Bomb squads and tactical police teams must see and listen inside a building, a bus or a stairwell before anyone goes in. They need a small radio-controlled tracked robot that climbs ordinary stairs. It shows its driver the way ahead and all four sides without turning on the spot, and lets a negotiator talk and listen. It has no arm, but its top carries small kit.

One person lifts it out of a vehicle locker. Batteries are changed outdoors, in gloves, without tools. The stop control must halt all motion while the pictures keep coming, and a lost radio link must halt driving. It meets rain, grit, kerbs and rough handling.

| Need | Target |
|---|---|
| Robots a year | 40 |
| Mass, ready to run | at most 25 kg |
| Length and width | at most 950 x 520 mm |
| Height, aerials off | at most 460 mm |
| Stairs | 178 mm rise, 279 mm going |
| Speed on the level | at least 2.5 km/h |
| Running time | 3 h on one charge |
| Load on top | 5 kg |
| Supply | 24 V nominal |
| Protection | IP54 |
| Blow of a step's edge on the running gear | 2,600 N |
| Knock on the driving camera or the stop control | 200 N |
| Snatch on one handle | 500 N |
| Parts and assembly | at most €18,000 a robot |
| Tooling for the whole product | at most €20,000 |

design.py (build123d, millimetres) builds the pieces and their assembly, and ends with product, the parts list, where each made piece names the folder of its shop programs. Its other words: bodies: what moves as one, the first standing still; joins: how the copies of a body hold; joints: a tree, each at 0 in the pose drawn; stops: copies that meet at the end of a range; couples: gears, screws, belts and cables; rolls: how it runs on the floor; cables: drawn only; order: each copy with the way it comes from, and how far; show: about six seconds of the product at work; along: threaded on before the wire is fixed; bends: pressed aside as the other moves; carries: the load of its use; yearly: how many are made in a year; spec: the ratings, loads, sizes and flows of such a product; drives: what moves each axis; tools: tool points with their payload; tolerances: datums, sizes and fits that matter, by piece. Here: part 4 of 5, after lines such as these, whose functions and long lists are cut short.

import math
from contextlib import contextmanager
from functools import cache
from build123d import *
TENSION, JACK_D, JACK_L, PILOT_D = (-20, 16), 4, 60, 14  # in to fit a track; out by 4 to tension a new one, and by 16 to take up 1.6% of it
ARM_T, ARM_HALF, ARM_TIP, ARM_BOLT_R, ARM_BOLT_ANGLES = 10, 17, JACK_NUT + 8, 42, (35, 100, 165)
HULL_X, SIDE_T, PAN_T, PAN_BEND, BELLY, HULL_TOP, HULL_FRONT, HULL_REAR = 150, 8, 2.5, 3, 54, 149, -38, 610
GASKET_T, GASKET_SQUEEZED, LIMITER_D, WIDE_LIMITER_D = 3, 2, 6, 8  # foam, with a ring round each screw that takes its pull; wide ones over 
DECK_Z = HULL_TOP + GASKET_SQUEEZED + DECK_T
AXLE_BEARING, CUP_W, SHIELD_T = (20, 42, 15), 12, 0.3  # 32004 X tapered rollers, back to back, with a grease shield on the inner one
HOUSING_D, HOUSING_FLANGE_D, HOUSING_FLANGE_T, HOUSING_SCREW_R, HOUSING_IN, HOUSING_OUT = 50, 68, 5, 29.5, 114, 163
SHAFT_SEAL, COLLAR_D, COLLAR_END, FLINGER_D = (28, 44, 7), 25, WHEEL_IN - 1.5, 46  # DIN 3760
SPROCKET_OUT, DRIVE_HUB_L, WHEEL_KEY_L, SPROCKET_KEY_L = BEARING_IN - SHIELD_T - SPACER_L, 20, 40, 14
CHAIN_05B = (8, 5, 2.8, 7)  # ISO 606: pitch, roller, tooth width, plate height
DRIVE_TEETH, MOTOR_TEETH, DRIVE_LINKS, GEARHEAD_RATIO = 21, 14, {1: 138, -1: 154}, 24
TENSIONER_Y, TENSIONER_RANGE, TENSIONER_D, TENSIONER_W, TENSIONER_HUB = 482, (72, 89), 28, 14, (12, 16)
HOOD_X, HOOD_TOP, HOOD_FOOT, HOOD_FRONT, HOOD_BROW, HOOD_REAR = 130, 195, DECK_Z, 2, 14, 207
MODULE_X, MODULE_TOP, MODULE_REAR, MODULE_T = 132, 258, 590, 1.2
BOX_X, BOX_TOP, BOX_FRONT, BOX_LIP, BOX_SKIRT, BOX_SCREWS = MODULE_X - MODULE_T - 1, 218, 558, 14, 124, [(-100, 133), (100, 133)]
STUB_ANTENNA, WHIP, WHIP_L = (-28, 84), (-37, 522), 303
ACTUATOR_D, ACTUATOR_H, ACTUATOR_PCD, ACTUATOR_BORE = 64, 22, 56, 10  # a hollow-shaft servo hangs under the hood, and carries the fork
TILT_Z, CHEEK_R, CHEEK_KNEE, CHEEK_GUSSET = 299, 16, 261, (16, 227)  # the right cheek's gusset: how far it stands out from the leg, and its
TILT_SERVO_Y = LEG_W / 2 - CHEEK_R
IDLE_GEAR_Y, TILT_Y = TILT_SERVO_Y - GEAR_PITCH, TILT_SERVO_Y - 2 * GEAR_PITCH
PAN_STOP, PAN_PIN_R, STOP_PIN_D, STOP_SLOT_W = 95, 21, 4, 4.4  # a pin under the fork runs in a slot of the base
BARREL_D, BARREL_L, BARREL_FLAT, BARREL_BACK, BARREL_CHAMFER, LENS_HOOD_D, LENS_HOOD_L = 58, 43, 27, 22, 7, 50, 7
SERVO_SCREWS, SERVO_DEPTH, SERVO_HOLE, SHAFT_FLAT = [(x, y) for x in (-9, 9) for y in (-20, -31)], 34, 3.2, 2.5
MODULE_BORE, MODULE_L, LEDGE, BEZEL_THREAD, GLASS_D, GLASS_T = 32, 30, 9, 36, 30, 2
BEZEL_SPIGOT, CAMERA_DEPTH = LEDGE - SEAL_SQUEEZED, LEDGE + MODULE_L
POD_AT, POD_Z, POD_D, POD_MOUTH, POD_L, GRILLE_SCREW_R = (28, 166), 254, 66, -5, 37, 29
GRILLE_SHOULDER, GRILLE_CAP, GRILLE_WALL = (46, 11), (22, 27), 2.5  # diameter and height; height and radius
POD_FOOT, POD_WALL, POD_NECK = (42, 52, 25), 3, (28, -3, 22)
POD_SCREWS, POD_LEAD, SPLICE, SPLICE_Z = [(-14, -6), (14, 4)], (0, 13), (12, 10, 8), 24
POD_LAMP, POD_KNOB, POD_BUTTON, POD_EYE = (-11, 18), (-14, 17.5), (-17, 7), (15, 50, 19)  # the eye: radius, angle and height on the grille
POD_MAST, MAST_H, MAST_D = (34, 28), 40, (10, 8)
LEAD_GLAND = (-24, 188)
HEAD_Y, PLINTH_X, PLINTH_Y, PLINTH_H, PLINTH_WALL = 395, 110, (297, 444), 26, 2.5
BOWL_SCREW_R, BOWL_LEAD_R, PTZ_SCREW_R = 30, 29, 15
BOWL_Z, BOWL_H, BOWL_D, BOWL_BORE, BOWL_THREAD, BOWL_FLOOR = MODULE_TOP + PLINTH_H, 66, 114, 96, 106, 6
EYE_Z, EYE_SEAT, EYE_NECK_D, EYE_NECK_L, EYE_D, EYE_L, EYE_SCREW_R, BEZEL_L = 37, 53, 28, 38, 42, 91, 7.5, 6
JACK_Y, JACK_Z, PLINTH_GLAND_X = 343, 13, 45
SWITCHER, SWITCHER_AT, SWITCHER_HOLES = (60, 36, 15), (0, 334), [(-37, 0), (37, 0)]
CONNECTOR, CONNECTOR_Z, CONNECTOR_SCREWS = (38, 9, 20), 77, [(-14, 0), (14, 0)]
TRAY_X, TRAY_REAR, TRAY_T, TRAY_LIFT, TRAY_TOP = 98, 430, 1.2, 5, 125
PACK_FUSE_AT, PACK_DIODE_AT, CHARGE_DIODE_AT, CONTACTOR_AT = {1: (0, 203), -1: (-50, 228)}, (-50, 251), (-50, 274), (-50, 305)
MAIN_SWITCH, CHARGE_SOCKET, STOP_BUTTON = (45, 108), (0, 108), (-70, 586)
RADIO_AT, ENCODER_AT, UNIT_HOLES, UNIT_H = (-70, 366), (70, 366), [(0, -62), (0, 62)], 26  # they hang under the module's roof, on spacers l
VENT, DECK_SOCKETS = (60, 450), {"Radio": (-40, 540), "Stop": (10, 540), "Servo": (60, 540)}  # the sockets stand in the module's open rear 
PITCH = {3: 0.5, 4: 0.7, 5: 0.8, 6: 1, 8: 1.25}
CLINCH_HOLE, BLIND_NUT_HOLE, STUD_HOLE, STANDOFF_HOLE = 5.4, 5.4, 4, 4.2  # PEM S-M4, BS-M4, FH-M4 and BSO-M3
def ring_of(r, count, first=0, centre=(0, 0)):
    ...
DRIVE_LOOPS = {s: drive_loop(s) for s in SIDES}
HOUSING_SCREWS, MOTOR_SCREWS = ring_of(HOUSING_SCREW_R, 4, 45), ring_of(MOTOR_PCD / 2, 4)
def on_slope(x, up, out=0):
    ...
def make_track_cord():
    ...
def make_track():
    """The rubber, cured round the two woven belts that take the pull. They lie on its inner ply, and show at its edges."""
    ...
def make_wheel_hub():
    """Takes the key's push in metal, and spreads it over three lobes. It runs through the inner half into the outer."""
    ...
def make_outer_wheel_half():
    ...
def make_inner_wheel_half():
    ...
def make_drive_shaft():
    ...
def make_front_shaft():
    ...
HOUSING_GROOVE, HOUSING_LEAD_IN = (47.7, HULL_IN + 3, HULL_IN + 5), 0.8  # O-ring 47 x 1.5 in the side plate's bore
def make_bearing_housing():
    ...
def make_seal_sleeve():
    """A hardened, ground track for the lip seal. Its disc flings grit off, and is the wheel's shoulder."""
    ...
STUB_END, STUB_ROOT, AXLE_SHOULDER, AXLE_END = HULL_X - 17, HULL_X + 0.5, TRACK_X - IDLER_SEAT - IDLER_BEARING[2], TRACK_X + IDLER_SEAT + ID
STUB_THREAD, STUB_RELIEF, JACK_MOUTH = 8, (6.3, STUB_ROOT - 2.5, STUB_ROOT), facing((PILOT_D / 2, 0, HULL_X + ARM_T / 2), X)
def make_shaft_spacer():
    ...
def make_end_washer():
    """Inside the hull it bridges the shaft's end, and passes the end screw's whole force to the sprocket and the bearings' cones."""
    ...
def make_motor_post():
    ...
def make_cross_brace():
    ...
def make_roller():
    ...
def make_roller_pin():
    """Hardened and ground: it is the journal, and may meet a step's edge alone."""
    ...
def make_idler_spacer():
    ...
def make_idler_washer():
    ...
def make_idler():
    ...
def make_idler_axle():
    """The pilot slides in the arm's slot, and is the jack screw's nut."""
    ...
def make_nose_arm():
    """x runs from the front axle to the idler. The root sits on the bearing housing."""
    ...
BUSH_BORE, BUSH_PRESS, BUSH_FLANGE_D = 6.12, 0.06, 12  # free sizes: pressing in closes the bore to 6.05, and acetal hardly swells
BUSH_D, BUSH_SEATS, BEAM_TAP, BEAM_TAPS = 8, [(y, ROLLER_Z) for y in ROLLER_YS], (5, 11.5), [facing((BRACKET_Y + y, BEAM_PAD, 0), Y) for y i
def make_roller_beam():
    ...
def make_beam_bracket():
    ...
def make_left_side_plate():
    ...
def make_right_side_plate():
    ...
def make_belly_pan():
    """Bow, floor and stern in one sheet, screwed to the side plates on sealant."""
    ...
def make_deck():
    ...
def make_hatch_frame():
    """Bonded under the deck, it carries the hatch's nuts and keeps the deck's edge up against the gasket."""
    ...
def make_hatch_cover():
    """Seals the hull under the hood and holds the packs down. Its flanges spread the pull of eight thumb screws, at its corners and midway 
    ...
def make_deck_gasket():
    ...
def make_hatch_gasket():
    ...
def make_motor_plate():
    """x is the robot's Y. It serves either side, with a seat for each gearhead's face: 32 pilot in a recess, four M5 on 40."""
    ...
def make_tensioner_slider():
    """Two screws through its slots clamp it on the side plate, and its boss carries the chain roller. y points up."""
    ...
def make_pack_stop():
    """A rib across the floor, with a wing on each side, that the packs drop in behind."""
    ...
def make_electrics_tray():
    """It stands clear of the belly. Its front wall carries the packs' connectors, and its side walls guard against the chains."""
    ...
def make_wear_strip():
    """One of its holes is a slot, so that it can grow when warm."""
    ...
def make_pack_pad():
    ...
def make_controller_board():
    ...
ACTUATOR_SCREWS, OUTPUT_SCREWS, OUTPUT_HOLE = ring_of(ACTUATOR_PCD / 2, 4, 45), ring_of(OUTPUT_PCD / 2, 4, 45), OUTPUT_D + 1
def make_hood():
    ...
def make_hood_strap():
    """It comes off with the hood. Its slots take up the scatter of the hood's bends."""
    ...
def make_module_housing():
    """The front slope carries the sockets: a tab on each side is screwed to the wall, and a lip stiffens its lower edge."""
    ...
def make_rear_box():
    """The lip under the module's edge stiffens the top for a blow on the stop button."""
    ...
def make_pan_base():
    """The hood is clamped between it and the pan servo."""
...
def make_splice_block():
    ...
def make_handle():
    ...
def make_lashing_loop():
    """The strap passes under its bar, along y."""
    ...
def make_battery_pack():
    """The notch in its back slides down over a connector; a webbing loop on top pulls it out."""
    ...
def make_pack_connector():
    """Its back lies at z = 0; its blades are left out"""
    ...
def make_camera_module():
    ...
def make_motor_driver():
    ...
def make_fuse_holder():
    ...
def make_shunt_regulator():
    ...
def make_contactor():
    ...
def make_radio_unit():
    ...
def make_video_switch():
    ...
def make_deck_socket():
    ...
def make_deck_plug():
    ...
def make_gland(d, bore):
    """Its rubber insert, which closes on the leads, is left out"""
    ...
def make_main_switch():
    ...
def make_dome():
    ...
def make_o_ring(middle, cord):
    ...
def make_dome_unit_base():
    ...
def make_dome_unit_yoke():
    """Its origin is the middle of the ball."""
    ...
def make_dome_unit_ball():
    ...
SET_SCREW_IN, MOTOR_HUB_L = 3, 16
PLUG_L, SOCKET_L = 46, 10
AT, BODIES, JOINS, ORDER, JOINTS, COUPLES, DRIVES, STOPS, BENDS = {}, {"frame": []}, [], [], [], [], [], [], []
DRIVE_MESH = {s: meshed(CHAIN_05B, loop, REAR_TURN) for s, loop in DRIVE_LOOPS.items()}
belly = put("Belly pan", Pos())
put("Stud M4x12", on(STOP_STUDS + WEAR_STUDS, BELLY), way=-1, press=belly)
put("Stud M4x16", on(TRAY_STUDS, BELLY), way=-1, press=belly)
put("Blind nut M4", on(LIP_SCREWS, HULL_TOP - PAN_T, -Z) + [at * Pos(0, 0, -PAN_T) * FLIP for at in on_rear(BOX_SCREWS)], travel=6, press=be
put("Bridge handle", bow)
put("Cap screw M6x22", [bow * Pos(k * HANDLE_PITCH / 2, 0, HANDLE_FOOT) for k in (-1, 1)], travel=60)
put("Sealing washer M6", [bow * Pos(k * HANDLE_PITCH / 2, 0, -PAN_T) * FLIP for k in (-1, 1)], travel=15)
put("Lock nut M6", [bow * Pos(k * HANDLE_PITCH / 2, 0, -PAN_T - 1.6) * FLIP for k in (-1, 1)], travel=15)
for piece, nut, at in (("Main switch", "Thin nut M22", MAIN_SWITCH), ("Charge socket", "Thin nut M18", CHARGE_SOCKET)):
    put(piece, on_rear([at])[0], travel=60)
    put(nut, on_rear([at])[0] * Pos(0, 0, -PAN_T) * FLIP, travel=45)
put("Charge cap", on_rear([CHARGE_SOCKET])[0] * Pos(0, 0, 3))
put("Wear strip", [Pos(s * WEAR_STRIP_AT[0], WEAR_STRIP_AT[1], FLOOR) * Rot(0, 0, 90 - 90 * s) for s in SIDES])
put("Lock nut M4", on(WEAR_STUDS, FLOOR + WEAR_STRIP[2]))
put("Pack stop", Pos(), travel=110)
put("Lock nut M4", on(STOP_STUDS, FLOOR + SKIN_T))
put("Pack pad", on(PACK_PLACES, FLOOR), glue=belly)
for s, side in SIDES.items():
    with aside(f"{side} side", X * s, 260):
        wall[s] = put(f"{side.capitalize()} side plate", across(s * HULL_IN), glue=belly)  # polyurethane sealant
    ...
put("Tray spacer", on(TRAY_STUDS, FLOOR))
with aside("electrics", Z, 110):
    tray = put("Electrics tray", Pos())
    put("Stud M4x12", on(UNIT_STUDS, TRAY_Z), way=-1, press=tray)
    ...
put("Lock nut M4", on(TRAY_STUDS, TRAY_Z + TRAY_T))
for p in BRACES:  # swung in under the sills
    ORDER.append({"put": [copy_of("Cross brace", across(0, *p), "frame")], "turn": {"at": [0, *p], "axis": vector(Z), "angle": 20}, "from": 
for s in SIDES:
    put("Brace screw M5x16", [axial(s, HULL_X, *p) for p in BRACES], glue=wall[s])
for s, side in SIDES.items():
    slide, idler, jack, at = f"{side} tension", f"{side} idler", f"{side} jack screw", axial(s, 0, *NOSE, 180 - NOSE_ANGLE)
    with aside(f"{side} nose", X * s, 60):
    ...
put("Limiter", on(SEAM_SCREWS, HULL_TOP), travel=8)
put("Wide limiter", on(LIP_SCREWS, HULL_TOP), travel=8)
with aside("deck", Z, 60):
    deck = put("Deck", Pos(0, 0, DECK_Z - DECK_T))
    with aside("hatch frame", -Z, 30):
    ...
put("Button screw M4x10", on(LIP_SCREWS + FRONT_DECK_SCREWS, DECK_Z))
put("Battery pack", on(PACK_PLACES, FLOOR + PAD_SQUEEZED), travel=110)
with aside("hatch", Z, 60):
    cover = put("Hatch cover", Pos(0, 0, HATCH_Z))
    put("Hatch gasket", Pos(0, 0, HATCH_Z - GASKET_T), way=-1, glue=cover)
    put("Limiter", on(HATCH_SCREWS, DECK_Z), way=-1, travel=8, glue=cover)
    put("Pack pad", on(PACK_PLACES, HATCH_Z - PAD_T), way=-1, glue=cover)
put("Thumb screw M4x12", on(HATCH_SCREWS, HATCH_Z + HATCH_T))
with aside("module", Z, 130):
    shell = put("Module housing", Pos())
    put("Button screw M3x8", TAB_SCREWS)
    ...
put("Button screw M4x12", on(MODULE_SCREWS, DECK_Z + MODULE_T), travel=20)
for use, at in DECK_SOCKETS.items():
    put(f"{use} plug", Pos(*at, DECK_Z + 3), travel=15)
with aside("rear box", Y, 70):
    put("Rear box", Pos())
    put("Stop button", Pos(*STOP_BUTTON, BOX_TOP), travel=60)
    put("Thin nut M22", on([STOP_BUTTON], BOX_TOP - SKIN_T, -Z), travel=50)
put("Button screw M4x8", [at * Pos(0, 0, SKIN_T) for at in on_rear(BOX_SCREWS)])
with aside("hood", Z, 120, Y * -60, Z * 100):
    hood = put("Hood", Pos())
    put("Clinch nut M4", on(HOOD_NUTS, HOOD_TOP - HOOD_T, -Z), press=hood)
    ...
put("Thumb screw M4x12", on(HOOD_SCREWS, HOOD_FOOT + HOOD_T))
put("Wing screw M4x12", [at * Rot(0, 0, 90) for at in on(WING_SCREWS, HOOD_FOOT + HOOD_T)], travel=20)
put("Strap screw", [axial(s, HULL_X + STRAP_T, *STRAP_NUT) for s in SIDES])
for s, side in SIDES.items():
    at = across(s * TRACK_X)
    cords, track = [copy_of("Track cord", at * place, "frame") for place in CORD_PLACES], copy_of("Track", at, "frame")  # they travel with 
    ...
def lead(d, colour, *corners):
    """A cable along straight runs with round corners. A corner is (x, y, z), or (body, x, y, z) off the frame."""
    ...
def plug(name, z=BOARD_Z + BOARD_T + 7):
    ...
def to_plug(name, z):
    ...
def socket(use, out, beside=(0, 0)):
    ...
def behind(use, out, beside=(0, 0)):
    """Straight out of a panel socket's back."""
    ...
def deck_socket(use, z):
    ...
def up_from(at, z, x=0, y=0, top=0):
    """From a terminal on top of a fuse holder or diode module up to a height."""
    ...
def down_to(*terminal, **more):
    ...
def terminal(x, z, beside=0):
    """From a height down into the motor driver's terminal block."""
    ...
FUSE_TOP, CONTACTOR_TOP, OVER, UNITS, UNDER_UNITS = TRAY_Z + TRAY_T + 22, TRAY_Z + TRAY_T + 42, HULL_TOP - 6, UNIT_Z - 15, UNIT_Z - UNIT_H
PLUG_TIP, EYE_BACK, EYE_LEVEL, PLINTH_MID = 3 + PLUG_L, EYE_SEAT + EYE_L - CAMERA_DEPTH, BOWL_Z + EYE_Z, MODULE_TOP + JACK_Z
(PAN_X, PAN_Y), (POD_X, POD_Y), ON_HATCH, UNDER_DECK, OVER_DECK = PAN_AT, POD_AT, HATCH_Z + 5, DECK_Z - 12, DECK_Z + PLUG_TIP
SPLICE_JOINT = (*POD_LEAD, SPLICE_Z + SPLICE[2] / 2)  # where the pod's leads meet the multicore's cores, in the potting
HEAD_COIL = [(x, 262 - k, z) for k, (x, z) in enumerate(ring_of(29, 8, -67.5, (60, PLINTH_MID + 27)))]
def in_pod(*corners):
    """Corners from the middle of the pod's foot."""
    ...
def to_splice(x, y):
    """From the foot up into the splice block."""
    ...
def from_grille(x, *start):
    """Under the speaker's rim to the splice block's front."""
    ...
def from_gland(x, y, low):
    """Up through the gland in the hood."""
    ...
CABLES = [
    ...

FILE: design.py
    *[lead(3, "red", *up_from(CHARGE_DIODE_AT, 97, x, 6), *down_to(PACK_DIODE_AT, 97, x, 5)) for x in (-18, 18)],  # charge diode to each pack's side of the pack diode
    lead(3, "black", (-3, HULL_REAR - 12, 108), (-3, 585, 108), (-12, 540, 116), (6, 330, 121), *terminal(27, 121, 4)),  # charge socket, minus
    *[lead(d, colour, *to_plug(use.lower(), 104)[::-1], (plug(use.lower())[0], 455, 104), *[(DECK_SOCKETS[use][0], y, z) for y, z in ((485, 61), (584, 61), (584, 99))], deck_socket(use, 99), deck_socket(use, UNDER_DECK))
      for use, d, colour in (("Radio", 5, "grey"), ("Stop", 4, "yellow"), ("Servo", 4, "black"))],  # board to the deck's sockets, each with a loop of slack
    lead(5, "grey", deck_socket("Radio", OVER_DECK), deck_socket("Radio", 226), (-75, 505, 226), (-75, 505, 160), *down_to(RADIO_AT, 160, 0, 34, top=UNDER_UNITS)),  # radio plug to the radio, with slack to pull it out
    lead(4, "black", deck_socket("Servo", OVER_DECK), deck_socket("Servo", 226), (25, 505, 226), (25, 505, 160), (-50, 325, 160), *behind("camera", 70, (-3, 2))[::-1]),  # servo plug to the front camera's socket, likewise
    lead(3, "black", *behind("camera", 32, (0, -3)), *behind("head", 32, (0, -3))[::-1]),  # servo rail on to the head's socket, for the dome's motors
    lead(4, "yellow", (*STOP_BUTTON, BOX_TOP - 40), (*STOP_BUTTON, DECK_Z + 9), (-22, 560, DECK_Z + 9), (-20, 549, 222), deck_socket("Stop", 222), deck_socket("Stop", OVER_DECK)),  # stop button to its plug
    lead(3, "black", (PAN_X, PAN_Y + ACTUATOR_D / 2, 180), (PAN_X, 105, 180), (LEAD_GLAND[0] - 5, 150, 172), *from_gland(-1.8, 1.7, 172), (-44, 192, 268),
         socket("camera", PLUG_TIP + 13), socket("camera", PLUG_TIP)),  # pan servo to the camera plug
    lead(3, "black", ("pan", PAN_X + 11, PAN_Y + TILT_SERVO_Y, TILT_Z - 35.25), ("pan", PAN_X + 11, PAN_Y + TILT_SERVO_Y, 246), ("pan", PAN_X + 1.7, PAN_Y, 222), ("pan", PAN_X + 1.7, PAN_Y, 195),
         (PAN_X + 1.7, PAN_Y, ON_HATCH), (PAN_X + 44, PAN_Y + 9, ON_HATCH), (PAN_X + 52, PAN_Y + 11, 182), (PAN_X + 31.3, PAN_Y + 6.7, 182)),  # tilt servo, looped on from the pan servo
    lead(3, "black", ("tilt", PAN_X, PAN_Y + TILT_Y + BARREL_BACK - 4, TILT_Z), ("tilt", PAN_X, PAN_Y + TILT_Y + BARREL_BACK + 8, TILT_Z), ("pan", PAN_X - 19, PAN_Y - 11, 294), ("pan", PAN_X - 21, PAN_Y + 10, 272),
         ("pan", PAN_X - 14, PAN_Y + 2, 246), ("pan", PAN_X - 1.7, PAN_Y, 222), ("pan", PAN_X - 1.7, PAN_Y, 195), (PAN_X - 1.7, PAN_Y, ON_HATCH), (LEAD_GLAND[0] - 1.8, 100, ON_HATCH),
         *from_gland(-1.8, -1.7, ON_HATCH), (-46, 172, 226), (-58, 168, 250), (-48, 196, 260), socket("camera", PLUG_TIP + 13), socket("camera", PLUG_TIP)),  # front camera
    lead(4, "black", *in_pod(SPLICE_JOINT, (*POD_LEAD, 172 - HOOD_TOP)), *from_gland(1.9, 0, 172), (-12, 200, 276), socket("speaker", PLUG_TIP + 16), socket("speaker", PLUG_TIP)),  # pod to its plug
    lead(1.2, "grey", *from_grille(-0.8, (0, POD_MOUTH - GRILLE_CAP[0] + 3, POD_HIGH), (0, POD_MOUTH - 11, POD_HIGH))),  # microphone
    lead(1.2, "grey", *from_grille(0.8, *[(EYE_AT[0], POD_MOUTH - out, POD_HIGH + EYE_AT[1]) for out in (POD_EYE[2] - 9, 4)])),  # talk lamp
    lead(2, "black", *in_pod((0, POD_LEAD[1], POD_HIGH - 14), SPLICE_JOINT)),  # speaker
    lead(1.2, "grey", *in_pod((POD_LAMP[0], POD_WALL + 1 - POD_FOOT[1] / 2, POD_LAMP[1]), (POD_LAMP[0], -17, POD_LAMP[1]), (-4, -11, 19), *to_splice(-4, -3))),  # front lamp
    lead(1.2, "grey", *in_pod((*POD_MAST, MAST_H - 3), (*POD_MAST, 2), (13, 19, 2), (13, 19, 19), *to_splice(4, 3))),  # mast lamp
    lead(1.2, "grey", *in_pod((POD_FOOT[0] / 2 - 12, *POD_KNOB), (0, *POD_KNOB), *to_splice(0, -4))),  # volume knob
    lead(1.2, "grey", *in_pod((POD_FOOT[0] / 2 - 10, *POD_BUTTON), (5, *POD_BUTTON), (4, -4, 19), *to_splice(4, -3))),  # test button
    lead(5, "black", (SWITCHER[0] / 2, 322, PLINTH_MID + 1), (PLINTH_GLAND_X, 319, PLINTH_MID), (PLINTH_GLAND_X, 262, PLINTH_MID), *HEAD_COIL, (78, 250, PLINTH_MID), (92, 231, 299),
         socket("head", PLUG_TIP + 34), socket("head", PLUG_TIP)),  # video switch to its plug, with one turn of slack

    lead(3, "black", (PLINTH_X - 9, JACK_Y, PLINTH_MID), (60, JACK_Y + 3, PLINTH_MID), (SWITCHER[0] / 2, JACK_Y + 3, PLINTH_MID)),  # video socket
    *[lead(3, "black", (way.X * EYE_BACK, HEAD_Y + way.Y * EYE_BACK, EYE_LEVEL), *[(way.X * BOWL_LEAD_R, HEAD_Y + way.Y * BOWL_LEAD_R, z) for z in (EYE_LEVEL, PLINTH_MID - 3)],
           (way.X * 22 + way.Y * 7, SWITCHER_AT[1] + SWITCHER[1] / 2, PLINTH_MID - 3)) for way in EYE_WAYS],  # the four fixed cameras
    lead(3, "black", (0, HEAD_Y, BOWL_Z + BOWL_FLOOR), (0, HEAD_Y, PLINTH_MID + 1), (14, SWITCHER_AT[1] + SWITCHER[1] / 2, PLINTH_MID + 1)),  # dome unit, up to its slip ring
    *[lead(4, "grey", *behind(use, 50, (2, 2)), *down_to(ENCODER_AT, 190, x, y, top=UNDER_UNITS))
      for use, x, y in (("head", 14, -40), ("spare", 28, -40), ("speaker", -14, -40), ("camera", -26, -20))],  # sockets to the encoder
    lead(5, "grey", (ENCODER_AT[0] - 35, ENCODER_AT[1], UNITS), (RADIO_AT[0] + 35, RADIO_AT[1], UNITS)),  # encoder to radio
    lead(3, "black", (*WHIP, MODULE_TOP - 9), (*WHIP, UNITS), (-48, 460, UNITS), (-48, RADIO_AT[1] + 54, UNITS)),  # whip antenna
    lead(3, "black", *[tuple(on_slope(*STUB_ANTENNA, out).position) for out in (-9, -52)], *down_to(RADIO_AT, 208, 20, -30, top=UNDER_UNITS)),  # stub antenna
]

if __name__ == "__main__":
    assembly = Compound(children=[
        *[at * make_track() for at in AT["Track"]],  # Track
        *[at * make_outer_wheel_half() for at in AT["Outer wheel half"]],  # Outer wheel half
        *[at * make_inner_wheel_half() for at in AT["Inner wheel half"]],  # Inner wheel half
        *[at * make_wheel_hub() for at in AT["Wheel hub"]],  # Wheel hub
        *[at * make_idler() for at in AT["Idler"]],  # Idler
        *[at * make_roller() for at in AT["Roller"]],  # Roller
        *[at * make_drive_shaft() for at in AT["Drive shaft"]],  # Drive shaft
        *[at * make_front_shaft() for at in AT["Front shaft"]],  # Front shaft
        *[at * make_seal_sleeve() for at in AT["Seal sleeve"]],  # Seal sleeve
        *[at * make_nose_arm() for at in AT["Nose arm"]],  # Nose arm
        *[at * make_roller_pin() for at in AT["Roller pin"]],  # Roller pin
        *[at * make_drive_trunnion() for at in AT["Drive trunnion"]],  # Drive trunnion
        *[at * make_idle_trunnion() for at in AT["Idle trunnion"]],  # Idle trunnion
        *[at * make_idler_axle() for at in AT["Idler axle"]],  # Idler axle
        *[at * make_left_side_plate() for at in AT["Left side plate"]],  # Left side plate
        *[at * make_right_side_plate() for at in AT["Right side plate"]],  # Right side plate
        *[at * make_bearing_housing() for at in AT["Bearing housing"]],  # Bearing housing
        *[at * make_end_washer() for at in AT["End washer"]],  # End washer
        *[at * make_fork_plate() for at in AT["Fork plate"]],  # Fork plate
        *[at * make_left_cheek() for at in AT["Left cheek"]],  # Left cheek
        *[at * make_right_cheek() for at in AT["Right cheek"]],  # Right cheek
        *[at * make_roller_beam() for at in AT["Roller beam"]],  # Roller beam
        *[at * make_shaft_spacer() for at in AT["Shaft spacer"]],  # Shaft spacer
        *[at * make_motor_post() for at in AT["Motor post"]],  # Motor post
        *[at * make_cross_brace() for at in AT["Cross brace"]],  # Cross brace
        *[at * make_idler_spacer() for at in AT["Idler spacer"]],  # Idler spacer
        *[at * make_idler_washer() for at in AT["Idler washer"]],  # Idler washer
        *[at * make_pan_base() for at in AT["Pan base"]],  # Pan base
        *[at * make_belly_pan() for at in AT["Belly pan"]],  # Belly pan
        *[at * make_deck() for at in AT["Deck"]],  # Deck
        *[at * make_beam_bracket() for at in AT["Beam bracket"]],  # Beam bracket
        *[at * make_hood() for at in AT["Hood"]],  # Hood
        *[at * make_hood_strap() for at in AT["Hood strap"]],  # Hood strap
        *[at * make_module_housing() for at in AT["Module housing"]],  # Module housing
        *[at * make_rear_box() for at in AT["Rear box"]],  # Rear box
        *[at * make_motor_plate() for at in AT["Motor plate"]],  # Motor plate
        *[at * make_pack_stop() for at in AT["Pack stop"]],  # Pack stop
        *[at * make_electrics_tray() for at in AT["Electrics tray"]],  # Electrics tray
        *[at * make_hatch_cover() for at in AT["Hatch cover"]],  # Hatch cover
        *[at * make_camera_seal() for at in AT["Camera seal"]],  # Camera seal
        *[at * make_deck_gasket() for at in AT["Deck gasket"]],  # Deck gasket
        *[at * make_hatch_gasket() for at in AT["Hatch gasket"]],  # Hatch gasket
        *[at * make_plinth_gasket() for at in AT["Plinth gasket"]],  # Plinth gasket
        *[at * make_wear_strip() for at in AT["Wear strip"]],  # Wear strip
        *[at * make_pack_pad() for at in AT["Pack pad"]],  # Pack pad
        *[at * make_lens_collar() for at in AT["Lens collar"]],  # Lens collar
        *[at * make_controller_board() for at in AT["Controller board"]],  # Controller board
        *[at * make_camera_barrel() for at in AT["Camera barrel"]],  # Camera barrel
        *[at * make_lens_hood() for at in AT["Lens hood"]],  # Lens hood
        *[at * make_bezel() for at in AT["Bezel"]],  # Bezel
        *[at * make_camera_head() for at in AT["Camera head"]],  # Camera head
        *[at * make_dome_bowl() for at in AT["Dome bowl"]],  # Dome bowl
        *[at * make_dome_ring() for at in AT["Dome ring"]],  # Dome ring
        *[at * make_speaker_pod() for at in AT["Speaker pod"]],  # Speaker pod
        *[at * make_speaker_grille() for at in AT["Speaker grille"]],  # Speaker grille
        *[at * make_plinth() for at in AT["Plinth"]],  # Plinth
        *[at * make_tensioner_slider() for at in AT["Tensioner slider"]],  # Tensioner slider
        *[at * make_hatch_frame() for at in AT["Hatch frame"]],  # Hatch frame
        *[at * make_button_screw(3, 6) for at in AT["Button screw M3x6"]],  # Button screw M3x6
        *[at * make_button_screw(3, 8) for at in AT["Button screw M3x8"]],  # Button screw M3x8
        *[at * make_button_screw(3, 12) for at in AT["Button screw M3x12"]],  # Button screw M3x12
        *[at * make_sunk_screw(10) for at in AT["Countersunk screw M3x10"]],  # Countersunk screw M3x10
        *[at * make_button_screw(4, 8) for at in AT["Button screw M4x8"]],  # Button screw M4x8
        *[at * make_button_screw(4, 10) for at in AT["Button screw M4x10"]],  # Button screw M4x10
        *[at * make_button_screw(4, 12) for at in AT["Button screw M4x12"]],  # Button screw M4x12
        *[at * make_button_screw(5, 12) for at in AT["Button screw M5x12"]],  # Button screw M5x12
        *[at * make_button_screw(5, 16) for at in AT["Button screw M5x16"]],  # Button screw M5x16
        *[at * make_button_screw(5, 16) for at in AT["Brace screw M5x16"]],  # Brace screw M5x16
        *[at * make_button_screw(6, 16) for at in AT["Button screw M6x16"]],  # Button screw M6x16
        *[at * make_button_screw(6, 16) for at in AT["Bracket screw M6x16"]],  # Bracket screw M6x16
        *[at * make_button_screw(6, 20) for at in AT["Button screw M6x20"]],  # Button screw M6x20
        *[at * make_button_screw(8, 20) for at in AT["Button screw M8x20"]],  # Button screw M8x20
        *[at * make_button_screw(8, 30) for at in AT["Button screw M8x30"]],  # Button screw M8x30
        *[at * make_hex_screw(JACK_D, JACK_L) for at in AT["Hex screw M4x60"]],  # Hex screw M4x60
        *[at * make_hex_screw(6, 16) for at in AT["Hex screw M6x16"]],  # Hex screw M6x16
        *[at * make_cap_screw(3, 10) for at in AT["Cap screw M3x10"]],  # Cap screw M3x10
        *[at * make_cap_screw(3, 12) for at in AT["Cap screw M3x12"]],  # Cap screw M3x12
        *[at * make_cap_screw(4, 12) for at in AT["Cap screw M4x12"]],  # Cap screw M4x12
        *[at * make_cap_screw(5, 65) for at in AT["Cap screw M5x65"]],  # Cap screw M5x65
        *[at * make_cap_screw(6, 16) for at in AT["Cap screw M6x16"]],  # Cap screw M6x16
        *[at * make_cap_screw(6, 22) for at in AT["Cap screw M6x22"]],  # Cap screw M6x22
        *[at * make_set_screw() for at in AT["Set screw M3x4"]],  # Set screw M3x4
        *[at * make_thumb_screw(12) for at in AT["Thumb screw M4x12"]],  # Thumb screw M4x12
        *[at * make_thumb_screw(10) for at in AT["Strap screw"]],  # Strap screw
        *[at * make_thumb_screw(10) for at in AT["Earth screw"]],  # Earth screw
        *[at * make_wing_screw(12) for at in AT["Wing screw M4x12"]],  # Wing screw M4x12
        *[at * make_nut(3, 5.5, 2.4, 1.6) for at in AT["Lock nut M3"]],  # Lock nut M3
        *[at * make_nut(4, 7, 3.2, 1.8) for at in AT["Lock nut M4"]],  # Lock nut M4
        *[at * make_nut(6, 10, 5.2, 1.8) for at in AT["Lock nut M6"]],  # Lock nut M6
        *[at * make_nut(8, 13, 6.8, 2.4) for at in AT["Lock nut M8"]],  # Lock nut M8
        *[at * make_nut(10, 14, 3) for at in AT["Thin nut M10"]],  # Thin nut M10
        *[at * make_nut(12, 16, 3) for at in AT["Thin nut M12"]],  # Thin nut M12
        *[at * make_nut(14, 19, 3) for at in AT["Thin nut M14"]],  # Thin nut M14
        *[at * make_nut(18, 22, 3) for at in AT["Thin nut M18"]],  # Thin nut M18
        *[at * make_nut(22, 27, 4) for at in AT["Thin nut M22"]],  # Thin nut M22
        *[at * make_nut(12, 15, 3) for at in AT["Gland nut M12"]],  # Gland nut M12
        *[at * make_nut(16, 19, 3) for at in AT["Gland nut M16"]],  # Gland nut M16
        *[at * make_ring(5.3, 10, 0, 1) for at in AT["Washer M5"]],  # Washer M5
        *[at * make_ring(6.4, 12, 0, 1.6) for at in AT["Washer M6"]],  # Washer M6
        *[at * make_ring(0, STOP_PIN_D, 0, 10, 0.4) for at in AT["Dowel 4x10"]],  # Dowel 4x10
        *[at * make_ring(0, 4, 0, 12) for at in AT["Stud M4x12"]],  # Stud M4x12
        *[at * make_ring(0, 4, 0, 16) for at in AT["Stud M4x16"]],  # Stud M4x16
        *[at * make_ring(6.1, 18, 0, 1.6) for at in AT["Sealing washer M6"]],  # Sealing washer M6
        *[at * make_ring(4.2, LIMITER_D, 0, GASKET_SQUEEZED) for at in AT["Limiter"]],  # Limiter
        *[at * make_ring(4.2, WIDE_LIMITER_D, 0, GASKET_SQUEEZED) for at in AT["Wide limiter"]],  # Wide limiter
        *[at * make_ring(4.2, 8, 0, TRAY_LIFT) for at in AT["Tray spacer"]],  # Tray spacer
        *[at * make_stepped((0, 0), (STANDOFF_HOLE, 0), (STANDOFF_HOLE, 12), (3, 12), (3, 6), (0, 6)) for at in AT["Blind standoff M3x12"]],  # Blind standoff M3x12
        *[at * make_stepped((4, -0.95), (BLIND_NUT_HOLE, -0.95), (BLIND_NUT_HOLE, 0), (7.95, 0), (7.95, 2.7), (5.2, 2.7), (5.2, 10.2), (0, 10.2), (0, 8), (4, 8)) for at in AT["Blind nut M4"]],  # Blind nut M4
        *[at * make_stepped((4, -0.9), (5.4, -0.9), (5.4, 0), (7.9, 0), (7.9, 2), (4, 2)) for at in AT["Clinch nut M4"]],  # Clinch nut M4
        *[at * make_ring(4, 5, -6, 0) for at in AT["Insert M4x6"]],  # Insert M4x6
        *[at * make_ring(3, 4, -4, 0) for at in AT["Insert M3x4"]],  # Insert M3x4
        *[at * make_bearing_cup() for at in AT["Bearing 32004 outer ring"]],  # Bearing 32004 outer ring
        *[at * make_bearing_cone() for at in AT["Bearing 32004 inner ring"]],  # Bearing 32004 inner ring
        *[at * make_ring(23, 35, 0, 10, 0.3) for at in AT["Bearing 6003 outer ring"]],  # Bearing 6003 outer ring
        *[at * make_ring(17, 22.8, 0, 10, 0.3) for at in AT["Bearing 6003 inner ring"]],  # Bearing 6003 inner ring
        *[at * make_ring(8.4, 13, 0, 5, 0.3) for at in AT["Bearing 686 outer ring"]],  # Bearing 686 outer ring
        *[at * make_ring(6, 8.2, 0, 5, 0.3) for at in AT["Bearing 686 inner ring"]],  # Bearing 686 inner ring
        *[at * make_pin_clip() for at in AT["Circlip 6"]],  # Circlip 6
        *[at * make_track_cord() for at in AT["Track cord"]],  # Track cord
        *[at * make_ring(20.1, 41, 0, SHIELD_T) for at in AT["Grease shield"]],  # Grease shield
        *[at * make_stepped((27.6, 2), (31, 0), (SHAFT_SEAL[1] + 0.2, 0, 0.5), (SHAFT_SEAL[1] + 0.2, 7), (30, 7), (27.6, 4)) for at in AT["Shaft seal"]],  # Shaft seal
        *[at * make_stepped((7.2, -14), (10, -14, 0.5), (10, 0), (18, 0), (18, 2, 0.8), (7.2, 2)) for at in AT["Grommet"]],  # Grommet
        *[at * make_stepped((3.05, -4), (8.8, -4, 0.8), (8.8, 0), (12, 0), (12, 1.5, 0.6), (3.05, 1.5)) for at in AT["Lead grommet"]],  # Lead grommet
        *[at * make_o_ring(99, 2) for at in AT["O-ring 97x2"]],  # O-ring 97x2
        *[at * make_o_ring((HOUSING_GROOVE[0] + HOUSING_D) / 2, 1.5) for at in AT["O-ring 47x1.5"]],  # O-ring 47x1.5
        *[at * make_key(WHEEL_KEY_L) for at in AT["Wheel key"]],  # Wheel key
        *[at * make_key(SPROCKET_KEY_L) for at in AT["Sprocket key"]],  # Sprocket key
        *[at * make_stepped((BUSH_BORE, -7), (BUSH_D + BUSH_PRESS, -7, 0.3), (BUSH_D + BUSH_PRESS, 0), (BUSH_FLANGE_D, 0), (BUSH_FLANGE_D, 1), (BUSH_BORE, 1)) for at in AT["Roller bush"]],  # Roller bush
        *[at * make_sprocket(CHAIN_05B, DRIVE_TEETH, 20, 32, DRIVE_HUB_L, (6, 12.8)) for at in AT["Drive sprocket"]],  # Drive sprocket
        *[at * make_sprocket(CHAIN_05B, MOTOR_TEETH, 12, 23, MOTOR_HUB_L, (4, 7.8), True) for at in AT["Motor sprocket"]],  # Motor sprocket
        *[at * make_gear(TRUNNION_D + 0.02, SHAFT_FLAT + 0.02) for at in AT["Tilt gear"]],  # Tilt gear
        *[at * make_gear(STOP_PIN_D + 0.05) for at in AT["Idle gear"]],  # Idle gear
        *[at * make_chain(CHAIN_05B, DRIVE_LOOPS[1], DRIVE_MESH[1][0]) for at in AT["Left chain"]],  # Left chain
        *[at * make_chain(CHAIN_05B, DRIVE_LOOPS[-1], DRIVE_MESH[-1][0]) for at in AT["Right chain"]],  # Right chain
        *[at * make_ring(TENSIONER_HUB[0] + 0.1, TENSIONER_D, -TENSIONER_W / 2, TENSIONER_W / 2, 0.5) for at in AT["Chain roller"]],  # Chain roller
        *[at * make_ring(8.05, TENSIONER_HUB[0], -TENSIONER_HUB[1] / 2, TENSIONER_HUB[1] / 2) for at in AT["Chain roller hub"]],  # Chain roller hub
        *[at * make_gearmotor() for at in AT["Gearmotor"]],  # Gearmotor
        *[at * make_gearmotor_shaft() for at in AT["Gearmotor shaft"]],  # Gearmotor shaft
        *[at * make_servo() for at in AT["Servo"]],  # Servo
        *[at * make_servo_shaft() for at in AT["Servo shaft"]],  # Servo shaft
        *[at * make_gear_case() for at in AT["Gear case"]],  # Gear case
        *[at * make_button_screw(3, 12) for at in AT["Case screw M3x12"]],  # Case screw M3x12
        *[at * make_pan_servo() for at in AT["Pan servo"]],  # Pan servo
        *[at * make_pan_servo_output() for at in AT["Pan servo output"]],  # Pan servo output
        *[at * make_dome_unit_base() for at in AT["Dome unit base"]],  # Dome unit base
        *[at * make_dome_unit_yoke() for at in AT["Dome unit yoke"]],  # Dome unit yoke
        *[at * make_dome_unit_ball() for at in AT["Dome unit ball"]],  # Dome unit ball
        *[at * make_dome() for at in AT["Dome"]],  # Dome
        *[at * make_ring(0, GLASS_D, 0, GLASS_T) for at in AT["Window"]],  # Window
        *[at * make_camera_module() for at in AT["Camera module"]],  # Camera module
        *[at * make_stepped((0, -22), (28, -22), (28, -12), (45, -3), (50, -3), (50, 0), (43, 0), (14, -8), (0, -6)) for at in AT["Speaker"]],  # Speaker
        *[at * make_ring(0, 5.9, 0, 4.5, 0.4) for at in AT["Microphone"]],  # Microphone
        *[at * make_stepped((0, 0), (5.8, 0), (5.8, 1), (5, 1), (5, 8.6, 1.5), (0, 8.6)) for at in AT["Status lamp"]],  # Status lamp
        *[at * make_stepped((0, -9), (8, -9), (8, 0), (10.5, 0), (10.5, 2.5, 0.8), (7, 2.5), (5.4, 0.8), (3.5, 2.2), (0, 2.5)) for at in AT["Talk lamp"]],  # Talk lamp
        *[at * make_stepped((0, -12), (7, -12), (7, 0), (10, 0), (10, 1.5), (4, 1.5), (4, 2.5), (11, 2.5, 0.5), (11, 9, 1), (0, 9)) for at in AT["Volume knob"]],  # Volume knob
        *[at * make_stepped((0, -10), (5, -10), (5, 0), (7.5, 0), (7.5, 1.5), (4, 1.5), (4, 4.5, 0.5), (0, 4.5)) for at in AT["Test button"]],  # Test button
        *[at * make_splice_block() for at in AT["Splice block"]],  # Splice block
        *[at * make_handle() for at in AT["Bridge handle"]],  # Bridge handle
        *[at * make_lashing_loop() for at in AT["Lashing loop"]],  # Lashing loop
        *[at * make_battery_pack() for at in AT["Battery pack"]],  # Battery pack
        *[at * make_pack_connector() for at in AT["Pack connector"]],  # Pack connector
        *[at * make_motor_driver() for at in AT["Motor driver"]],  # Motor driver
        *[at * make_fuse_holder() for at in AT["Main fuse"]],  # Main fuse
        *[at * make_fuse_holder() for at in AT["Charge fuse"]],  # Charge fuse
        *[at * make_fuse_holder() for at in AT["Charge diode"]],  # Charge diode
        *[at * make_fuse_holder() for at in AT["Pack fuse"]],  # Pack fuse
        *[at * make_fuse_holder() for at in AT["Pack diode"]],  # Pack diode
        *[at * make_shunt_regulator() for at in AT["Shunt regulator"]],  # Shunt regulator
        *[at * make_stepped((0, -8), (12, -8), (12, 0), (17, 0), (17, 6, 1), (0, 6)) for at in AT["Vent"]],  # Vent
        *[at * make_contactor() for at in AT["Contactor"]],  # Contactor
        *[at * make_radio_unit() for at in AT["Radio"]],  # Radio
        *[at * make_radio_unit() for at in AT["Video encoder"]],  # Video encoder
        *[at * make_video_switch() for at in AT["Video switch"]],  # Video switch
        *[at * make_main_switch() for at in AT["Main switch"]],  # Main switch
        *[at * make_stepped((0, -40), (21, -40), (21, -12), (22, -12), (22, 0), (29, 0), (29, 5), (20, 5), (20, 11), (32, 11), (32, 20, 4), (0, 20)) for at in AT["Stop button"]],  # Stop button
        *[at * make_stepped((0, -12), (14, -12), (14, 0), (20, 0), (20, 3), (16, 3), (16, 3 + SOCKET_L), (0, 3 + SOCKET_L)) for at in AT["Panel socket"]],  # Panel socket
        *[at * make_stepped((16, 0), (22, 0, 1), (22, 14, 1), (17, 14), (17, 26), (20, 26, 1), (20, 36, 1), (13, 36), (10, PLUG_L), (0, PLUG_L), (0, SOCKET_L + 1), (16, SOCKET_L + 1)) for at in AT["Plug"]],  # Plug
        *[at * make_stepped((16, 0), (22, 0, 1), (22, 14, 2), (0, 14), (0, SOCKET_L + 1), (16, SOCKET_L + 1)) for at in AT["Dust cap"]],  # Dust cap
        *[at * make_stepped((0, -12), (18, -12), (18, 0), (25, 0), (25, 3), (20, 3), (20, 3 + SOCKET_L), (0, 3 + SOCKET_L)) for at in AT["Charge socket"]],  # Charge socket
        *[at * make_stepped((20, 0), (26, 0, 1), (26, 14, 2), (0, 14), (0, SOCKET_L + 1), (20, SOCKET_L + 1)) for at in AT["Charge cap"]],  # Charge cap
        *[at * make_stepped((0, -9), (12, -9), (12, 0), (17, 0), (17, 3), (11, 3), (11, 11), (8, 11), (8, 4), (0, 4)) for at in AT["Video socket"]],  # Video socket
        *[at * make_deck_socket() for at in AT["Radio socket"]],  # Radio socket
        *[at * make_deck_plug() for at in AT["Radio plug"]],  # Radio plug
        *[at * make_deck_socket() for at in AT["Stop socket"]],  # Stop socket
        *[at * make_deck_plug() for at in AT["Stop plug"]],  # Stop plug
        *[at * make_deck_socket() for at in AT["Servo socket"]],  # Servo socket
        *[at * make_deck_plug() for at in AT["Servo plug"]],  # Servo plug
        *[at * make_gland(16, 9) for at in AT["Cable gland M16"]],  # Cable gland M16
        *[at * make_gland(12, 6.5) for at in AT["Cable gland M12"]],  # Cable gland M12
        *[at * make_stepped((0, -9), (10, -9), (10, 0), (15, 0), (15, 18, 2), (9, 22), (6.5, 40), (5.5, WHIP_L - 30), (3, WHIP_L, 0.8), (0, WHIP_L)) for at in AT["Whip antenna"]],  # Whip antenna
        *[at * make_stepped((0, -9), (10, -9), (10, 0), (14, 0), (14, 16, 2), (10, 20), (7, 118, 1.5), (0, 118)) for at in AT["Stub antenna"]],  # Stub antenna
    ])


def made(name, material, finish, **more):
    return {"folder": name.lower().replace(" ", "_"), "material": material, "finish": finish, **more}


def bought(name, finish, **more):
    return {"bought": name, "finish": finish, **more}


def close_length(r, half, tolerance, register):
    """Holds the length between two ring faces at radius r, half above and below the origin. register: a point on the bore that centres the piece."""
    return {"datums": [[r, 0, half], register], "features": [{"at": [r, 0, -half], "place": tolerance}]}


def thread(d, pitch, z0, z1, male=True):
    return {"male": male, "d": d, "pitch": pitch, "from": [0, 0, z0], "to": [0, 0, z1]}


def tapped(d, points, depth):
    return [{"male": False, "d": d, "pitch": PITCH[d], "from": [x, y, 0], "to": [x, y, depth]} for x, y in points]


def set_thread(bore, hub, length):
    return {"male": False, "d": 3, "pitch": PITCH[3], "from": [0, hub / 2, length - SET_SCREW_IN], "to": [0, bore / 2, length - SET_SCREW_IN]}


JACK_THREAD = {"male": False, "d": JACK_D, "pitch": PITCH[JACK_D], "from": [PILOT_D / 2, 0, HULL_X + ARM_T / 2], "to": [-PILOT_D / 2, 0, HULL_X + ARM_T / 2]}
PLATE, STRONG, SHEET, STAINLESS, ACETAL = "aluminium 6061-T6", "aluminium 7075-T6", "aluminium 5052-H32", "stainless steel 303", "acetal (POM)"
TEMPERED = "alloy steel 42CrMo4"
POLYETHYLENE = "HDPE"  # its UHMW grade
SPONGE = "foam"  # closed-cell EPDM
ANODISED, POWDER, BLACK_PLASTIC, GUNMETAL, SMOKED = "#26262b anodised", "#2b2b2f paint", "#2a2a2d plastic", "#4a4746 anodised", "#6d6d72 anodised"
BRIGHT, STEEL, BLACK_STEEL, BRONZE = "aluminium", "stainless steel", "blackened steel", "#7a5230 paint"
GEARMOTOR = "geared DC motor 24 V 150 W 3600 rpm, 24:1, with 1 N m spring brake and 500-line encoder"
TAPERED = "tapered roller bearing 32004 X, 20 x 42 x 15, static rating 27 kN"
CHAIN_ROLLER = "chain tensioner roller 28 x 14 on two sealed ball bearings, bore 8"
SERVO = "sealed geared bus servo 12 V 1.4 N m with absolute encoder"
PAN_SERVO = "sealed hollow-shaft geared bus servo 12 V 1.7 N m with absolute encoder and cross-roller bearing, 64 x 22"
DOME_UNIT = "pan-tilt zoom camera unit 12 V 5 W with two motors and slip ring"

product = {
    "name": "Tracked tactical robot with climbing nose and sensor head",
    "yearly": 40,
    "pieces": {
        "Track": made("Track", "rubber NR", "#3a3836 plastic"),
        "Outer wheel half": made("Outer wheel half", ACETAL, BLACK_PLASTIC),
        "Inner wheel half": made("Inner wheel half", ACETAL, BLACK_PLASTIC),
        "Wheel hub": made("Wheel hub", PLATE, ANODISED),
        "Idler": made("Idler", PLATE, ANODISED),
        "Roller": made("Roller", POLYETHYLENE, BLACK_PLASTIC),
        "Drive shaft": made("Drive shaft", STRONG, GUNMETAL),
        "Front shaft": made("Front shaft", STRONG, GUNMETAL),
        "Seal sleeve": made("Seal sleeve", "stainless steel 420", STEEL),
        "Nose arm": made("Nose arm", STRONG, ANODISED),
        "Roller pin": made("Roller pin", "stainless steel 420", STEEL),
        "Drive trunnion": made("Drive trunnion", STAINLESS, STEEL),
        "Idle trunnion": made("Idle trunnion", STAINLESS, STEEL),
        "Idler axle": made("Idler axle", TEMPERED, "zinc steel", threads=[thread(STUB_THREAD, 1.25, STUB_END, STUB_RELIEF[1]), JACK_THREAD]),
        "Left side plate": made("Left side plate", PLATE, ANODISED),
        "Right side plate": made("Right side plate", PLATE, ANODISED),
        "Bearing housing": made("Bearing housing", PLATE, ANODISED),
        "End washer": made("End washer", TEMPERED, BLACK_STEEL),  # zinc plated, with a black passivate
        "Fork plate": made("Fork plate", PLATE, ANODISED),
        "Left cheek": made("Left cheek", PLATE, ANODISED),
        "Right cheek": made("Right cheek", PLATE, ANODISED),
        "Roller beam": made("Roller beam", STRONG, "#22222e anodised"),
        "Shaft spacer": made("Shaft spacer", PLATE, BRIGHT),
        "Motor post": made("Motor post", PLATE, BRIGHT),
        "Cross brace": made("Cross brace", PLATE, BRIGHT),
        "Idler spacer": made("Idler spacer", STAINLESS, STEEL),
        "Idler washer": made("Idler washer", STAINLESS, STEEL),
        "Pan base": made("Pan base", PLATE, ANODISED),
        "Gear case": made("Gear case", "PA12", BLACK_PLASTIC),
        "Belly pan": made("Belly pan", SHEET, POWDER),
        "Deck": made("Deck", SHEET, POWDER),
        "Beam bracket": made("Beam bracket", STRONG, ANODISED),
        "Hood": made("Hood", SHEET, POWDER),
        "Hood strap": made("Hood strap", SHEET, POWDER),
        "Module housing": made("Module housing", SHEET, POWDER),
        "Rear box": made("Rear box", SHEET, POWDER),
        "Motor plate": made("Motor plate", SHEET, BRIGHT),
        "Pack stop": made("Pack stop", SHEET, BRIGHT),
        "Electrics tray": made("Electrics tray", SHEET, BRIGHT),

        "Hatch cover": made("Hatch cover", SHEET, BRIGHT),
        "Camera seal": made("Camera seal", "rubber EPDM", "black rubber"),
        "Deck gasket": made("Deck gasket", SPONGE, "black rubber"),
        "Hatch gasket": made("Hatch gasket", SPONGE, "black rubber"),
        "Plinth gasket": made("Plinth gasket", SPONGE, "black rubber"),
        "Pack pad": made("Pack pad", SPONGE, "black rubber"),
        "Wear strip": made("Wear strip", ACETAL, BLACK_PLASTIC),
        "Lens collar": made("Lens collar", SPONGE, "black rubber"),
        "Controller board": made("Controller board", "FR4", "green plastic"),
        "Camera barrel": made("Camera barrel", PLATE, ANODISED, threads=[thread(BEZEL_THREAD, 1, BARREL_L, bezel_relief(BARREL_L)[2], False)]),
        "Lens hood": made("Lens hood", PLATE, ANODISED, threads=[thread(BEZEL_THREAD, 1, -BEZEL_SPIGOT, SPIGOT_RELIEF[1])]),
        "Bezel": made("Bezel", PLATE, BRIGHT, threads=[thread(BEZEL_THREAD, 1, -BEZEL_SPIGOT, SPIGOT_RELIEF[1])]),
        "Camera head": made("Camera head", PLATE, GUNMETAL, threads=[thread(BEZEL_THREAD, 1, EYE_L, bezel_relief(EYE_L)[2], False)]),
        "Dome bowl": made("Dome bowl", PLATE, SMOKED, threads=[thread(BOWL_THREAD, 1, BOWL_H, BOWL_RELIEF[2])]),
        "Dome ring": made("Dome ring", PLATE, SMOKED, threads=[thread(BOWL_THREAD, 1, DOME_RING[0][1], RING_RELIEF[1], False)]),
        "Speaker pod": made("Speaker pod", "PA12", BLACK_PLASTIC),
        "Speaker grille": made("Speaker grille", "PA12", BLACK_PLASTIC),
        "Plinth": made("Plinth", "PA12", BLACK_PLASTIC),
        "Tensioner slider": made("Tensioner slider", PLATE, BRIGHT),
        "Hatch frame": made("Hatch frame", SHEET, BRIGHT),
        "Button screw M3x6": bought("ISO7380 M3x6", BLACK_STEEL),
        "Button screw M3x8": bought("ISO7380 M3x8", BLACK_STEEL),
        "Button screw M3x12": bought("ISO7380 M3x12", BLACK_STEEL),
        "Case screw M3x12": bought("ISO7380 M3x12", STEEL),
        "Countersunk screw M3x10": bought("ISO10642 M3x10", STEEL),
        "Button screw M4x8": bought("ISO7380 M4x8", STEEL),
        "Button screw M4x10": bought("ISO7380 M4x10", BLACK_STEEL),
        "Button screw M4x12": bought("ISO7380 M4x12", BLACK_STEEL),
        "Button screw M5x12": bought("ISO7380 M5x12", STEEL),
        "Button screw M5x16": bought("ISO7380 M5x16", STEEL),
        "Brace screw M5x16": bought("ISO7380 M5x16", BLACK_STEEL),
        "Button screw M6x16": bought("ISO7380 M6x16", BLACK_STEEL),
        "Bracket screw M6x16": bought("ISO7380 M6x16", STEEL),
        "Button screw M6x20": bought("ISO7380 M6x20", BLACK_STEEL),
        "Button screw M8x20": bought("ISO7380 M8x20", BLACK_STEEL),
        "Button screw M8x30": bought("ISO7380 M8x30", BLACK_STEEL),
        "Hex screw M4x60": bought("ISO4017 M4x60", BLACK_STEEL),
        "Hex screw M6x16": bought("ISO4017 M6x16", BLACK_STEEL),
        "Cap screw M3x10": bought("ISO4762 M3x10", BLACK_STEEL),
        "Cap screw M3x12": bought("ISO4762 M3x12", BLACK_STEEL),
        "Cap screw M4x12": bought("ISO4762 M4x12", BLACK_STEEL),
        "Cap screw M5x65": bought("ISO4762 M5x65", BLACK_STEEL),
        "Cap screw M6x16": bought("ISO4762 M6x16", BLACK_STEEL),
        "Cap screw M6x22": bought("ISO4762 M6x22", BLACK_STEEL),
        "Set screw M3x4": bought("ISO4026 M3x4", BLACK_STEEL),
        "Thumb screw M4x12": bought("captive knurled panel screw M4 x 12", BLACK_STEEL, material="stainless steel 304", threads=[thread(4, PITCH[4], 0, -12)]),
        "Strap screw": bought("knurled thumb screw M4 x 10", STEEL, material="stainless steel 304", threads=[thread(4, PITCH[4], 0, -10)]),
        "Earth screw": bought("knurled thumb screw M4 x 10", STEEL, material="stainless steel 304", threads=[thread(4, PITCH[4], 0, -10)]),
        "Wing screw M4x12": bought("wing screw DIN 316 M4 x 12", STEEL, material="stainless steel 304", threads=[thread(4, PITCH[4], 0, -12)]),
        "Lock nut M3": bought("ISO10511 M3", STEEL),
        "Lock nut M4": bought("ISO10511 M4", STEEL),
        "Lock nut M6": bought("ISO7040 M6", STEEL),
        "Lock nut M8": bought("ISO7040 M8", STEEL),
        "Thin nut M10": bought("panel nut M10 x 0.75", STEEL, material="stainless steel 304", threads=[thread(10, 0.75, 0, 3, False)]),
        "Thin nut M12": bought("panel nut M12 x 1", STEEL, material="stainless steel 304", threads=[thread(12, 1, 0, 3, False)]),
        "Thin nut M14": bought("panel nut M14 x 1", STEEL, material="stainless steel 304", threads=[thread(14, 1, 0, 3, False)]),
        "Thin nut M18": bought("panel nut M18 x 1", STEEL, material="stainless steel 304", threads=[thread(18, 1, 0, 3, False)]),
        "Thin nut M22": bought("panel nut M22 x 1", STEEL, material="stainless steel 304", threads=[thread(22, 1, 0, 4, False)]),
        "Gland nut M12": bought("panel nut M12 x 1.5", STEEL, material="stainless steel 304", threads=[thread(12, 1.5, 0, 3, False)]),
        "Gland nut M16": bought("panel nut M16 x 1.5", STEEL, material="stainless steel 304", threads=[thread(16, 1.5, 0, 3, False)]),
        "Washer M5": bought("ISO7089 M5", STEEL),
        "Washer M6": bought("ISO7089 M6", STEEL),
        "Dowel 4x10": bought("ISO2338 4x10", STEEL),
        "Stud M4x12": bought("STUD M4x12", STEEL),
        "Stud M4x16": bought("STUD M4x16", STEEL),
        "Sealing washer M6": bought("bonded sealing washer M6 x 18", STEEL, material="stainless steel 304"),
        "Limiter": bought("spacer ring 4.2 x 6 x 2", BLACK_STEEL, material="stainless steel 304"),
        "Wide limiter": bought("spacer ring 4.2 x 8 x 2", BLACK_STEEL, material="stainless steel 304"),
        "Tray spacer": bought("spacer 4.2 x 8 x 5", STEEL, material="stainless steel 304"),
        "Blind standoff M3x12": bought("blind self-clinching standoff M3 x 12", STEEL, material="stainless steel 304", threads=[thread(3, PITCH[3], 12, 6, False)]),
        "Blind nut M4": bought("blind self-clinching nut M4", STEEL, material="stainless steel 304", threads=[thread(4, PITCH[4], -0.95, 6.2, False)]),
        "Clinch nut M4": bought("CLINCH M4", STEEL),
        "Insert M4x6": bought("INSERT M4x6", "brass"),
        "Insert M3x4": bought("INSERT M3x4", "brass"),
        "Bearing 32004 outer ring": bought(TAPERED, STEEL, material="bearing steel 100Cr6", grams=35),
        "Bearing 32004 inner ring": bought(TAPERED, STEEL, material="bearing steel 100Cr6", grams=63),
        "Bearing 6003 outer ring": bought("BEARING 6003", STEEL, grams=27),
        "Bearing 6003 inner ring": bought("BEARING 6003", STEEL, grams=12),
        "Bearing 686 outer ring": bought("BEARING 686", STEEL, grams=2),
        "Bearing 686 inner ring": bought("BEARING 686", STEEL, grams=0.7),
        "Circlip 6": bought("circlip DIN 471 6 x 0.7", STEEL, material="stainless spring steel 301", flexible=True),
        "Track cord": bought("endless woven polyester belt 28 x 1, rubber dipped", "#3a3836 plastic", material="fabric", grams=57, flexible=True),
        "Grease shield": bought("grease retaining ring for bearing 32004 X, 20 x 41 x 0.3", "zinc steel", material="galvanised steel DX51D"),
        "Shaft seal": bought("lip seal DIN 3760 AS 28 x 44 x 7, with dust lip", "black rubber", material="rubber NBR"),
        "Grommet": bought("rubber grommet sleeve 7 x 10 x 14", "black rubber", material="rubber EPDM"),
        "Lead grommet": bought("rubber sealing grommet 3 x 8 x 4", "black rubber", material="rubber EPDM"),
        "O-ring 97x2": bought("ORING 97x2", "black rubber"),
        "O-ring 47x1.5": bought("ORING 47x1.5", "black rubber"),
        "Wheel key": bought("parallel key DIN 6885 6 x 6 x 40", STEEL, material="stainless steel 304"),
        "Sprocket key": bought("parallel key DIN 6885 6 x 6 x 14", STEEL, material="stainless steel 304"),
        "Roller bush": bought("flanged acetal plain bush 6 x 8 x 8, bore E10 when pressed in", BLACK_PLASTIC, material=ACETAL),
        "Drive sprocket": bought("aluminium sprocket 05B, 21 teeth, bore 20 with keyway, hard anodised", GUNMETAL, material=STRONG),
        "Motor sprocket": bought("sprocket 05B, 14 teeth, bore 12 with keyway", BLACK_STEEL, material="steel C45", threads=[set_thread(12, 23, MOTOR_HUB_L)]),
        "Tilt gear": bought("spur gear module 1, 24 teeth, 5 wide, D bore 6", STEEL, material="stainless steel 303"),
        "Idle gear": bought("spur gear module 1, 24 teeth, 5 wide, bore 4", "brass", material="brass C360"),
        "Left chain": bought("roller chain 05B, 8 mm pitch, 138 links, dry lubricated", BLACK_STEEL, material="steel C45"),
        "Right chain": bought("roller chain 05B, 8 mm pitch, 154 links, dry lubricated", BLACK_STEEL, material="steel C45"),
        "Chain roller": bought(CHAIN_ROLLER, BLACK_PLASTIC, material="PA6", grams=15),
        "Chain roller hub": bought(CHAIN_ROLLER, STEEL, material="steel C45", grams=8),
        "Gearmotor": bought(GEARMOTOR, BLACK_STEEL, material="steel C45", grams=1400, threads=tapped(5, MOTOR_SCREWS, -10)),
        "Gearmotor shaft": bought(GEARMOTOR, STEEL, material="steel C45", grams=50),
        "Servo": bought(SERVO, BLACK_PLASTIC, material="PA6-GF30", grams=55, threads=tapped(3, SERVO_SCREWS, -8)),
        "Servo shaft": bought(SERVO, STEEL, material="stainless steel 304", grams=6),
        "Pan servo": bought(PAN_SERVO, BLACK_STEEL, material=PLATE, grams=140, threads=tapped(3, ACTUATOR_SCREWS, -8)),
        "Pan servo output": bought(PAN_SERVO, BLACK_STEEL, material=PLATE, grams=35, threads=tapped(3, OUTPUT_SCREWS, -7)),
        "Dome unit base": bought(DOME_UNIT, BLACK_PLASTIC, material="ABS", grams=80, threads=tapped(3, ring_of(PTZ_SCREW_R, 4, 45), 8)),
        "Dome unit yoke": bought(DOME_UNIT, "grey plastic", material="ABS", grams=45),
        "Dome unit ball": bought(DOME_UNIT, BLACK_PLASTIC, material="ABS", grams=95),
        "Dome": bought("camera dome bubble 100 mm, hard coated", "clear", material="PC"),
        "Window": bought("glass window 30 x 2", "clear", material="glass"),
        "Camera module": bought("camera module 12 V 1.5 W with infrared lamps", BLACK_PLASTIC, material="ABS", grams=30),
        "Speaker": bought("weatherproof speaker 50 mm 8 ohm 3 W", BLACK_PLASTIC, material="ABS", grams=45),
        "Microphone": bought("sealed microphone capsule 6 mm", "blue plastic", material="ABS", grams=1),
        "Status lamp": bought("wired indicator LED 5 mm 12 V with resistor", "blue plastic", material="PC", grams=1),
        "Talk lamp": bought("wired indicator LED 12 V in a stainless bezel, 8 mm", STEEL, material=STAINLESS, grams=3),
        "Volume knob": bought("sealed knob potentiometer 10 kohm, 7 mm bush", BRIGHT, material=PLATE, grams=5),
        "Test button": bought("sealed subminiature push button, 5 mm bush", STEEL, material=STAINLESS, grams=2),
        "Splice block": bought("potted splice block, 12 ways", BLACK_PLASTIC, material="PA6", grams=2),
        "Bridge handle": bought("bridge handle, holes 120 apart", BLACK_PLASTIC, material="PA6-GF30"),
        "Lashing loop": bought("footman loop for 25 mm webbing, holes 46 apart", STEEL, material="stainless steel 304"),
        "Battery pack": bought("plug-in LiFePO4 battery pack 25.6 V 5.5 Ah with 50 A protection board and thermistor", "blue plastic", material="ABS", grams=1300),
        "Pack connector": bought("keyed blade connector 50 A, self-aligning", BLACK_PLASTIC, material="PA6", threads=tapped(3, CONNECTOR_SCREWS, -7)),
        "Motor driver": bought("motor driver 24 V 2 x 25 A with heat sink", BRIGHT, material="aluminium 6063-T6", grams=190),
        "Main fuse": bought("fuse holder with 40 A fuse", BLACK_PLASTIC, material="PA6", grams=35),
        "Charge fuse": bought("fuse holder with 10 A fuse", BLACK_PLASTIC, material="PA6", grams=35),
        "Charge diode": bought("dual ideal diode module 2 x 15 A 60 V, common inlet", BLACK_PLASTIC, material="PA6", grams=30),
        "Pack fuse": bought("fuse holder with 40 A fuse", BLACK_PLASTIC, material="PA6", grams=35),
        "Pack diode": bought("dual ideal diode module 2 x 50 A 60 V, common outlet", BRIGHT, material="aluminium 6063-T6", grams=50),
        "Shunt regulator": bought("shunt regulator 30 V with brake resistor, 50 W on a chassis, 500 W peak", BRIGHT, material="aluminium 6063-T6", grams=90),
        "Vent": bought("membrane vent plug M12 x 1.5", BLACK_PLASTIC, material="PA6", threads=[thread(12, 1.5, 0, -8)]),
        "Contactor": bought("contactor 50 A, coil 24 V 2 W", BLACK_PLASTIC, material="PA6", grams=120),
        "Radio": bought("sealed data and video radio 12 V 8 W", BRIGHT, material="aluminium 6063-T6", grams=190),
        "Video encoder": bought("sealed video and audio encoder with amplifier 12 V 5 W", BRIGHT, material="aluminium 6063-T6", grams=160),
        "Video switch": bought("video switch, 5 inputs, 12 V 1 W", BRIGHT, material="aluminium 6063-T6", grams=40),
        "Main switch": bought("sealed rotary battery switch 50 A", "red plastic", material="PA6", grams=60, threads=[thread(22, 1, 0, -14)]),
        "Stop button": bought("emergency stop button 22 mm, normally closed, 10 A", "red plastic", material="PA6", grams=40, threads=[thread(22, 1, 0, -12)]),
        "Panel socket": bought("keyed circular panel socket, sealed, 5 A a contact", BRONZE, material="aluminium 6061-T6", grams=12, threads=[thread(14, 1, 0, -12), thread(16, 1, 3 + SOCKET_L, 3)]),
        "Plug": bought("keyed circular plug with potted backshell, 5 A a contact", BRONZE, material="aluminium 6061-T6", grams=22, threads=[thread(16, 1, 0, SOCKET_L + 1, False)]),
        "Dust cap": bought("dust cap for circular socket", BRONZE, material="aluminium 6061-T6", threads=[thread(16, 1, 0, SOCKET_L + 1, False)]),
        "Charge socket": bought("sealed charge socket 2 poles 15 A, M20 coupling", BLACK_PLASTIC, material="PA6", grams=15, threads=[thread(18, 1, 0, -12), thread(20, 1, 3 + SOCKET_L, 3)]),
        "Charge cap": bought("dust cap for M20 charge socket", BLACK_PLASTIC, material="PA6", threads=[thread(20, 1, 0, SOCKET_L + 1, False)]),
